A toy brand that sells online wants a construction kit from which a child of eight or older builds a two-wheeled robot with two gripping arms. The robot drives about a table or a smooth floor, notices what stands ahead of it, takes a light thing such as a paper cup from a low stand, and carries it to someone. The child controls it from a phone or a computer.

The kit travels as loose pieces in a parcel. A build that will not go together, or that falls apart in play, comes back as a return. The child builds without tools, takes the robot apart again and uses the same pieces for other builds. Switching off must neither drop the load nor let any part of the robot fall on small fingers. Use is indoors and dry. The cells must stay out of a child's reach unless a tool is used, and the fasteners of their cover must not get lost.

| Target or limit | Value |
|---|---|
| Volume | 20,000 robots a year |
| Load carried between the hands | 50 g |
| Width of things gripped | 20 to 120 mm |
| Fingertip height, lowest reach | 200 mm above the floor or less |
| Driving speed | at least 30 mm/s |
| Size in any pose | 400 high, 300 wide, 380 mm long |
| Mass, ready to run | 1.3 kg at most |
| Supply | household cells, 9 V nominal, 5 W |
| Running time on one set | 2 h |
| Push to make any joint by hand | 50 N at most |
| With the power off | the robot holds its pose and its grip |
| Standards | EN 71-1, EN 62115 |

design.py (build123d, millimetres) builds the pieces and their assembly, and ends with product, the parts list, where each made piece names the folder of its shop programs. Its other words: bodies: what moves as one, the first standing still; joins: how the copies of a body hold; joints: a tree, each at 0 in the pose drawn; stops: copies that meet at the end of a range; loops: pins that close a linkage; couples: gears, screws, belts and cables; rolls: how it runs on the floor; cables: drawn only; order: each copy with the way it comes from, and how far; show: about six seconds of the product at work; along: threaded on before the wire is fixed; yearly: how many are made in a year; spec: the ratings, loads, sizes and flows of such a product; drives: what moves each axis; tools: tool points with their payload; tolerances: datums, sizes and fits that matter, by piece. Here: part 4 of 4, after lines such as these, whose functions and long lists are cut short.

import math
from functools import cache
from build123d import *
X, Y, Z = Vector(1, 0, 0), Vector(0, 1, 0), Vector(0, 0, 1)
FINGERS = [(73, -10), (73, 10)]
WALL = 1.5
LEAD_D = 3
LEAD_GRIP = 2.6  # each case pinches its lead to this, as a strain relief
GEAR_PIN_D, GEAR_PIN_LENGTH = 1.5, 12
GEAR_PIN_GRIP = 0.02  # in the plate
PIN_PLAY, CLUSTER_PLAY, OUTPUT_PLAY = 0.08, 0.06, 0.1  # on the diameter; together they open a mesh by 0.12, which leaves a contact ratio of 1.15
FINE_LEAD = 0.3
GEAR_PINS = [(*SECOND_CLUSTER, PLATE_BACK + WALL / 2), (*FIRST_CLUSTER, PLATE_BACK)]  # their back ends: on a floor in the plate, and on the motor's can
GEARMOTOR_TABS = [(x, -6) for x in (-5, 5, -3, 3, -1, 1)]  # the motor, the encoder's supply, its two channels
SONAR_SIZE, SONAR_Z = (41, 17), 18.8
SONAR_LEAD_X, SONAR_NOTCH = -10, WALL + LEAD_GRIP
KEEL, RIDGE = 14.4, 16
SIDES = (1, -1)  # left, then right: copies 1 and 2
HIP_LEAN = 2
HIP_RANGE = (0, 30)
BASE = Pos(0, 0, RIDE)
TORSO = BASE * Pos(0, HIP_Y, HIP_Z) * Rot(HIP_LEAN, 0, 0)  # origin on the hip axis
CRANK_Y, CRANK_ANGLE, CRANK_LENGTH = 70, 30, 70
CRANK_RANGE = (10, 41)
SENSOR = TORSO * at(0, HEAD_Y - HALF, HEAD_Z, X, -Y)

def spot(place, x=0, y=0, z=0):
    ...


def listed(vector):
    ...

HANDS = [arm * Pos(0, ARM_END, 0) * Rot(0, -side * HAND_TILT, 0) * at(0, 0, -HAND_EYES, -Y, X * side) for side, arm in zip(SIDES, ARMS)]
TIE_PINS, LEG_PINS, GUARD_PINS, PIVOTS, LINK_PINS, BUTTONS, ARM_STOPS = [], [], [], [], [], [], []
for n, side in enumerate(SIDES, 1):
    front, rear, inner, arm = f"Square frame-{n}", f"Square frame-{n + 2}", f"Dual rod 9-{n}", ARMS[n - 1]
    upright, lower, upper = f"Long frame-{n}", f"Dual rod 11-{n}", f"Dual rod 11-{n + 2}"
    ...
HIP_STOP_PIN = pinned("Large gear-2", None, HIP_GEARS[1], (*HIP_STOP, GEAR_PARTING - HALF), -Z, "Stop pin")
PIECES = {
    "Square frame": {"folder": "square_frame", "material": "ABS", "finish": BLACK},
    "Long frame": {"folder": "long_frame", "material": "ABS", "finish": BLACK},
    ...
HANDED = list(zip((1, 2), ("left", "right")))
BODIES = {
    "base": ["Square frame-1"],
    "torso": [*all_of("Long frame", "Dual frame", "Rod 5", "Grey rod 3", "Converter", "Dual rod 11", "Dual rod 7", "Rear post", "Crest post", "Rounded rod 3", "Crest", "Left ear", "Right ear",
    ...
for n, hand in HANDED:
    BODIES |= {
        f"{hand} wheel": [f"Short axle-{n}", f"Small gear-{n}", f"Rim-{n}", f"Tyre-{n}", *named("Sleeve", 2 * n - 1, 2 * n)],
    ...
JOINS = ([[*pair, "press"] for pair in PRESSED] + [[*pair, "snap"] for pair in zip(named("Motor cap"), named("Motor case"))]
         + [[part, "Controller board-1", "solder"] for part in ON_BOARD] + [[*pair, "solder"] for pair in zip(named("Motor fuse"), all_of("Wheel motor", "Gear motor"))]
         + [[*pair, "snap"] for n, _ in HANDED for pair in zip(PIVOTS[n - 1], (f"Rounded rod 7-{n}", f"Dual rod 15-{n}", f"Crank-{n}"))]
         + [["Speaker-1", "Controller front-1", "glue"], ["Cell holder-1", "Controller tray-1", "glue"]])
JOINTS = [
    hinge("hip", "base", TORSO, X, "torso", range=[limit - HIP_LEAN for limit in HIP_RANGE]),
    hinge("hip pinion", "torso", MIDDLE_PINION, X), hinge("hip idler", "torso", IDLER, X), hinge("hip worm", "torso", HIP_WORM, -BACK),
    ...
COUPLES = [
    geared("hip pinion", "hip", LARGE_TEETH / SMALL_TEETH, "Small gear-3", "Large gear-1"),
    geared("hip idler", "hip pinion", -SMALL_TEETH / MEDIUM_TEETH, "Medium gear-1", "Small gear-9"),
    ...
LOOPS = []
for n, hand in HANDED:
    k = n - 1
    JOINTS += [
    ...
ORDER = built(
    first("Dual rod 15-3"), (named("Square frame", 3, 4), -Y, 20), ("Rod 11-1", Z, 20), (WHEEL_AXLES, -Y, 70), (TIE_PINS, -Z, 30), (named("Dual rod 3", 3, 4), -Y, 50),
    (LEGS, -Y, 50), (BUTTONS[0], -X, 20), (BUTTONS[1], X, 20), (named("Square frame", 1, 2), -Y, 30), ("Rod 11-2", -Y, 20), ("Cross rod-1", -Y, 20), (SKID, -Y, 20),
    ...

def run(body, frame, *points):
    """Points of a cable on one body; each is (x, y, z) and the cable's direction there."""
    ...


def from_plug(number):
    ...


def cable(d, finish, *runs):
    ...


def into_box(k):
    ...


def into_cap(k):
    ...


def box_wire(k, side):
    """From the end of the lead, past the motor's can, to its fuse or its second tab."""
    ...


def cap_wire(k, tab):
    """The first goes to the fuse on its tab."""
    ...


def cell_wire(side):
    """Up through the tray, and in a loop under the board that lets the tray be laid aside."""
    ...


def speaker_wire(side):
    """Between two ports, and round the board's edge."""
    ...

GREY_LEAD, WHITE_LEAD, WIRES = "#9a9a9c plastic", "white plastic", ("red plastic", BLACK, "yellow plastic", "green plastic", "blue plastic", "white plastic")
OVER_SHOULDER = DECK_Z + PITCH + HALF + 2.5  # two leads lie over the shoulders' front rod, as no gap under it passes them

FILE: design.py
# Supply: six AA cells, 9 V, by a keyed plug to the board, through a 2 A resettable fuse, a diode and the power switch; or 5 V from USB through a 1.1 A fuse and a diode.
# Rails: 9 V to both double motor bridges, pulsed to 6 V; 3.3 V, 200 mA, for controller, radio, microphone, speaker, encoders and sensor ports.
# Each bridge channel holds its motor to 0.73 A by a sense resistor, and a fuse on each motor opens in a long stall. A fault of a bridge lights the red lamp and tells the controller.
# Bridge 1: port 1, arm servo, and port 2, hip servo (0.55 A rated); the other four cores of each lead are its encoder's 3.3 V, ground and two channels.
# Bridge 2: port 3, right wheel motor, and port 4, left wheel motor (0.15 A rated).
# Port 5: the ultrasonic module, by the white lead (plus, minus, trigger, echo). Ports 6 to 8 are free. No brakes: the worms hold every axis, and the power switch stops all drives.
# At each start the arms open, and then the hip leans, slowly until they meet their stop pins and the pulses end; the controller counts from there.
# It runs one servo at a time, and only with the wheels at rest, so that the motors take 3.3 W at most at rated load.
CABLES = [
    cable(LEAD_D, GREY_LEAD, from_plug(3), run("torso", TORSO, ((-8, -93, 37), (1, 0, 0.1)), ((18, -82, 38), (1, 0.6, 0)), ((50, -47, 35), (0.55, 1, -0.2)), ((62, -14, 18), (0.2, 0.8, -1))),
          run("base", BASE, ((63, 16, 128), (0, 0.3, -1)), ((65, 38, 90), (0, 0.6, -1))), into_box(0)),
    cable(LEAD_D, GREY_LEAD, from_plug(2), run("torso", TORSO, ((-30, -94, 42), (-1, 0, -0.7)), ((-43, -76, 26), (-0.4, 1, -0.4)), ((-56, -20, 4), (-0.3, 1, -0.5))),
          run("base", BASE, ((-60, 12, 112), (-0.1, 0.5, -1)), ((-64, 36, 84), (-0.1, 1, -1))), into_box(1)),
    cable(LEAD_D, GREY_LEAD, from_plug(1), run("torso", TORSO, ((-29, -93, 68), (-1, 0, 0.3)), ((-42, -76, 68), (-0.3, 1, -0.1)), ((-53, -30, 58), (-0.1, 1, -0.1)), ((-52, 50, 42), (0.15, 1, -0.1)),
                                                ((-40, 92, 14), (0.4, 1, -0.6)), ((-25, 113, 0), (1, 0.3, -0.5)), ((-10, 112.5, -3), X)), into_cap(0)),
    cable(LEAD_D, GREY_LEAD, from_plug(0), run("torso", TORSO, ((-21, -95, 90), (-0.1, 0, 1)), ((-16, -72, 110), (0.2, 1, 0.3)), ((-11, -28, OVER_SHOULDER), Y), ((-11, -16, OVER_SHOULDER), Y),
                                                ((-9, -3, 104), (0.2, 0.1, -1)), ((2, 18, 79), (0.5, 1, -0.1)), ((18, 40, 75), (0.3, 1, -0.2)), ((20, 55, 60), (0, 0.4, -1)), ((10, 58, 48), -X)), into_cap(1)),
    cable(LEAD_D, WHITE_LEAD, from_plug(4), run("torso", TORSO, ((14, -95, 88), (-0.6, 0, 1)), ((6, -76, 108), (-0.2, 1, 0.5)), ((-2, -28, OVER_SHOULDER), (-0.1, 1, 0)),
                                                 ((-4.5, -14, OVER_SHOULDER), (-0.25, 1, 0)), ((SONAR_LEAD_X + 1, 0, 125), (-0.2, 0.45, 1))),
          run("torso", SENSOR, ((SONAR_LEAD_X, -KEEL - 1, WALL + LEAD_GRIP / 2), Y), ((SONAR_LEAD_X, 2 - KEEL, WALL + LEAD_GRIP / 2), Y), ((SONAR_LEAD_X, -6, 10), Z))),
    *(cable(0.8, colour, run("torso", SENSOR, ((SONAR_LEAD_X, -6, 10), Z), ((SONAR_LEAD_X + dx, -6, SONAR_Z), Z)))
      for dx, colour in zip((-3, 3, -1, 1), WIRES)),
    *(cable(0.8, colour, box_wire(k, side)) for k in (0, 1) for side, colour in zip(SIDES, WIRES)),
    *(cable(0.8, colour, cap_wire(k, tab)) for k in (0, 1) for tab, colour in zip(GEARMOTOR_TABS, WIRES)),
    *(cable(1.2, colour, cell_wire(side)) for side, colour in zip(SIDES, WIRES)),
    *(cable(0.8, colour, speaker_wire(side)) for side, colour in zip(SIDES, WIRES)),
]

PIN_POSITION = 0.13  # zone of the gear pins' holes, to which the moulds are corrected after the first shots
TOLERANCES = {piece: {"features": [{"at": listed((x, y, z + along_pin)), "d": d, "position": PIN_POSITION} for x, y, z in GEAR_PINS]}
              for piece, d, along_pin in (("Motor box front", GEAR_PIN_D + PIN_PLAY, GEAR_PIN_LENGTH - FINE_LEAD), ("Motor box plate", GEAR_PIN_D - GEAR_PIN_GRIP, 1))}

product = {
    "name": "Two-wheeled gripper robot from a toy construction kit",
    "yearly": 20000,
    "pieces": PIECES,
    "bodies": BODIES,
    "joins": JOINS,
    "joints": JOINTS,
    "couples": COUPLES,
    "loops": LOOPS,
    "stops": [{"joint": "hip", "at": HIP_RANGE[1] - HIP_LEAN, "between": ["Long frame-2", HIP_STOP_PIN]},
              {"joint": "arms", "at": CRANK_RANGE[0] - CRANK_ANGLE, "between": ["Rounded rod 7-1", ARM_STOPS[0]]}],
    # A worm passes on 15 % of its power (lead angle 2.9 degrees, nylon on acetal at friction 0.15, and its thrust face), a spur pair 95 %, a motor box 73 %.
    # Stalled on the 0.73 A to which its bridge holds it, a wheel motor gives 0.004 N m, and a servo 0.079 N m.
    "drives": [
        *({"joint": f"{hand} wheel", "by": [f"Wheel motor-{n}", f"Wheel motor shaft-{n}"], "rated": 0.06, "peak": 0.34, "speed": 61} for n, hand in HANDED),
        {"joint": "hip", "by": ["Gear motor-1", "Gear motor shaft-1"], "rated": 0.63, "peak": 0.85, "speed": 17},
        {"joint": "arms", "by": ["Gear motor-2", "Gear motor shaft-2"], "rated": 0.34, "peak": 0.45, "speed": 34},
    ],
    "tools": [{"on": f"Hand-{n}", "at": listed(spot(HANDS[n - 1], FINGERS[0][0], 0, -30)), "payload_kg": 0.025} for n, _ in HANDED],
    "rolls": {"along": [0, -1, 0], "wheels": [[f"{hand} wheel", f"Tyre-{n}"] for n, hand in HANDED]},
    "tolerances": TOLERANCES,
    "cables": CABLES,
    "order": ORDER,
    "show": [
        {"move": {"roll": 50}, "seconds": 1.5},
        {"move": {"arms": CRANK_RANGE[0] - CRANK_ANGLE}, "seconds": 1},
        {"move": {"hip": HIP_RANGE[1] - HIP_LEAN}, "seconds": 1.7},
        {"move": {"arms": CRANK_RANGE[1] - CRANK_ANGLE}, "seconds": 1},
        {"move": {"hip": 0}, "seconds": 1.7},
        {"move": {"arms": 0}, "seconds": 1},
        {"move": {"roll": 0}, "seconds": 1.5},
    ],
    "spec": {"grams": 1100, "volts": 9, "watts": 5, "run_hours": 2},
}
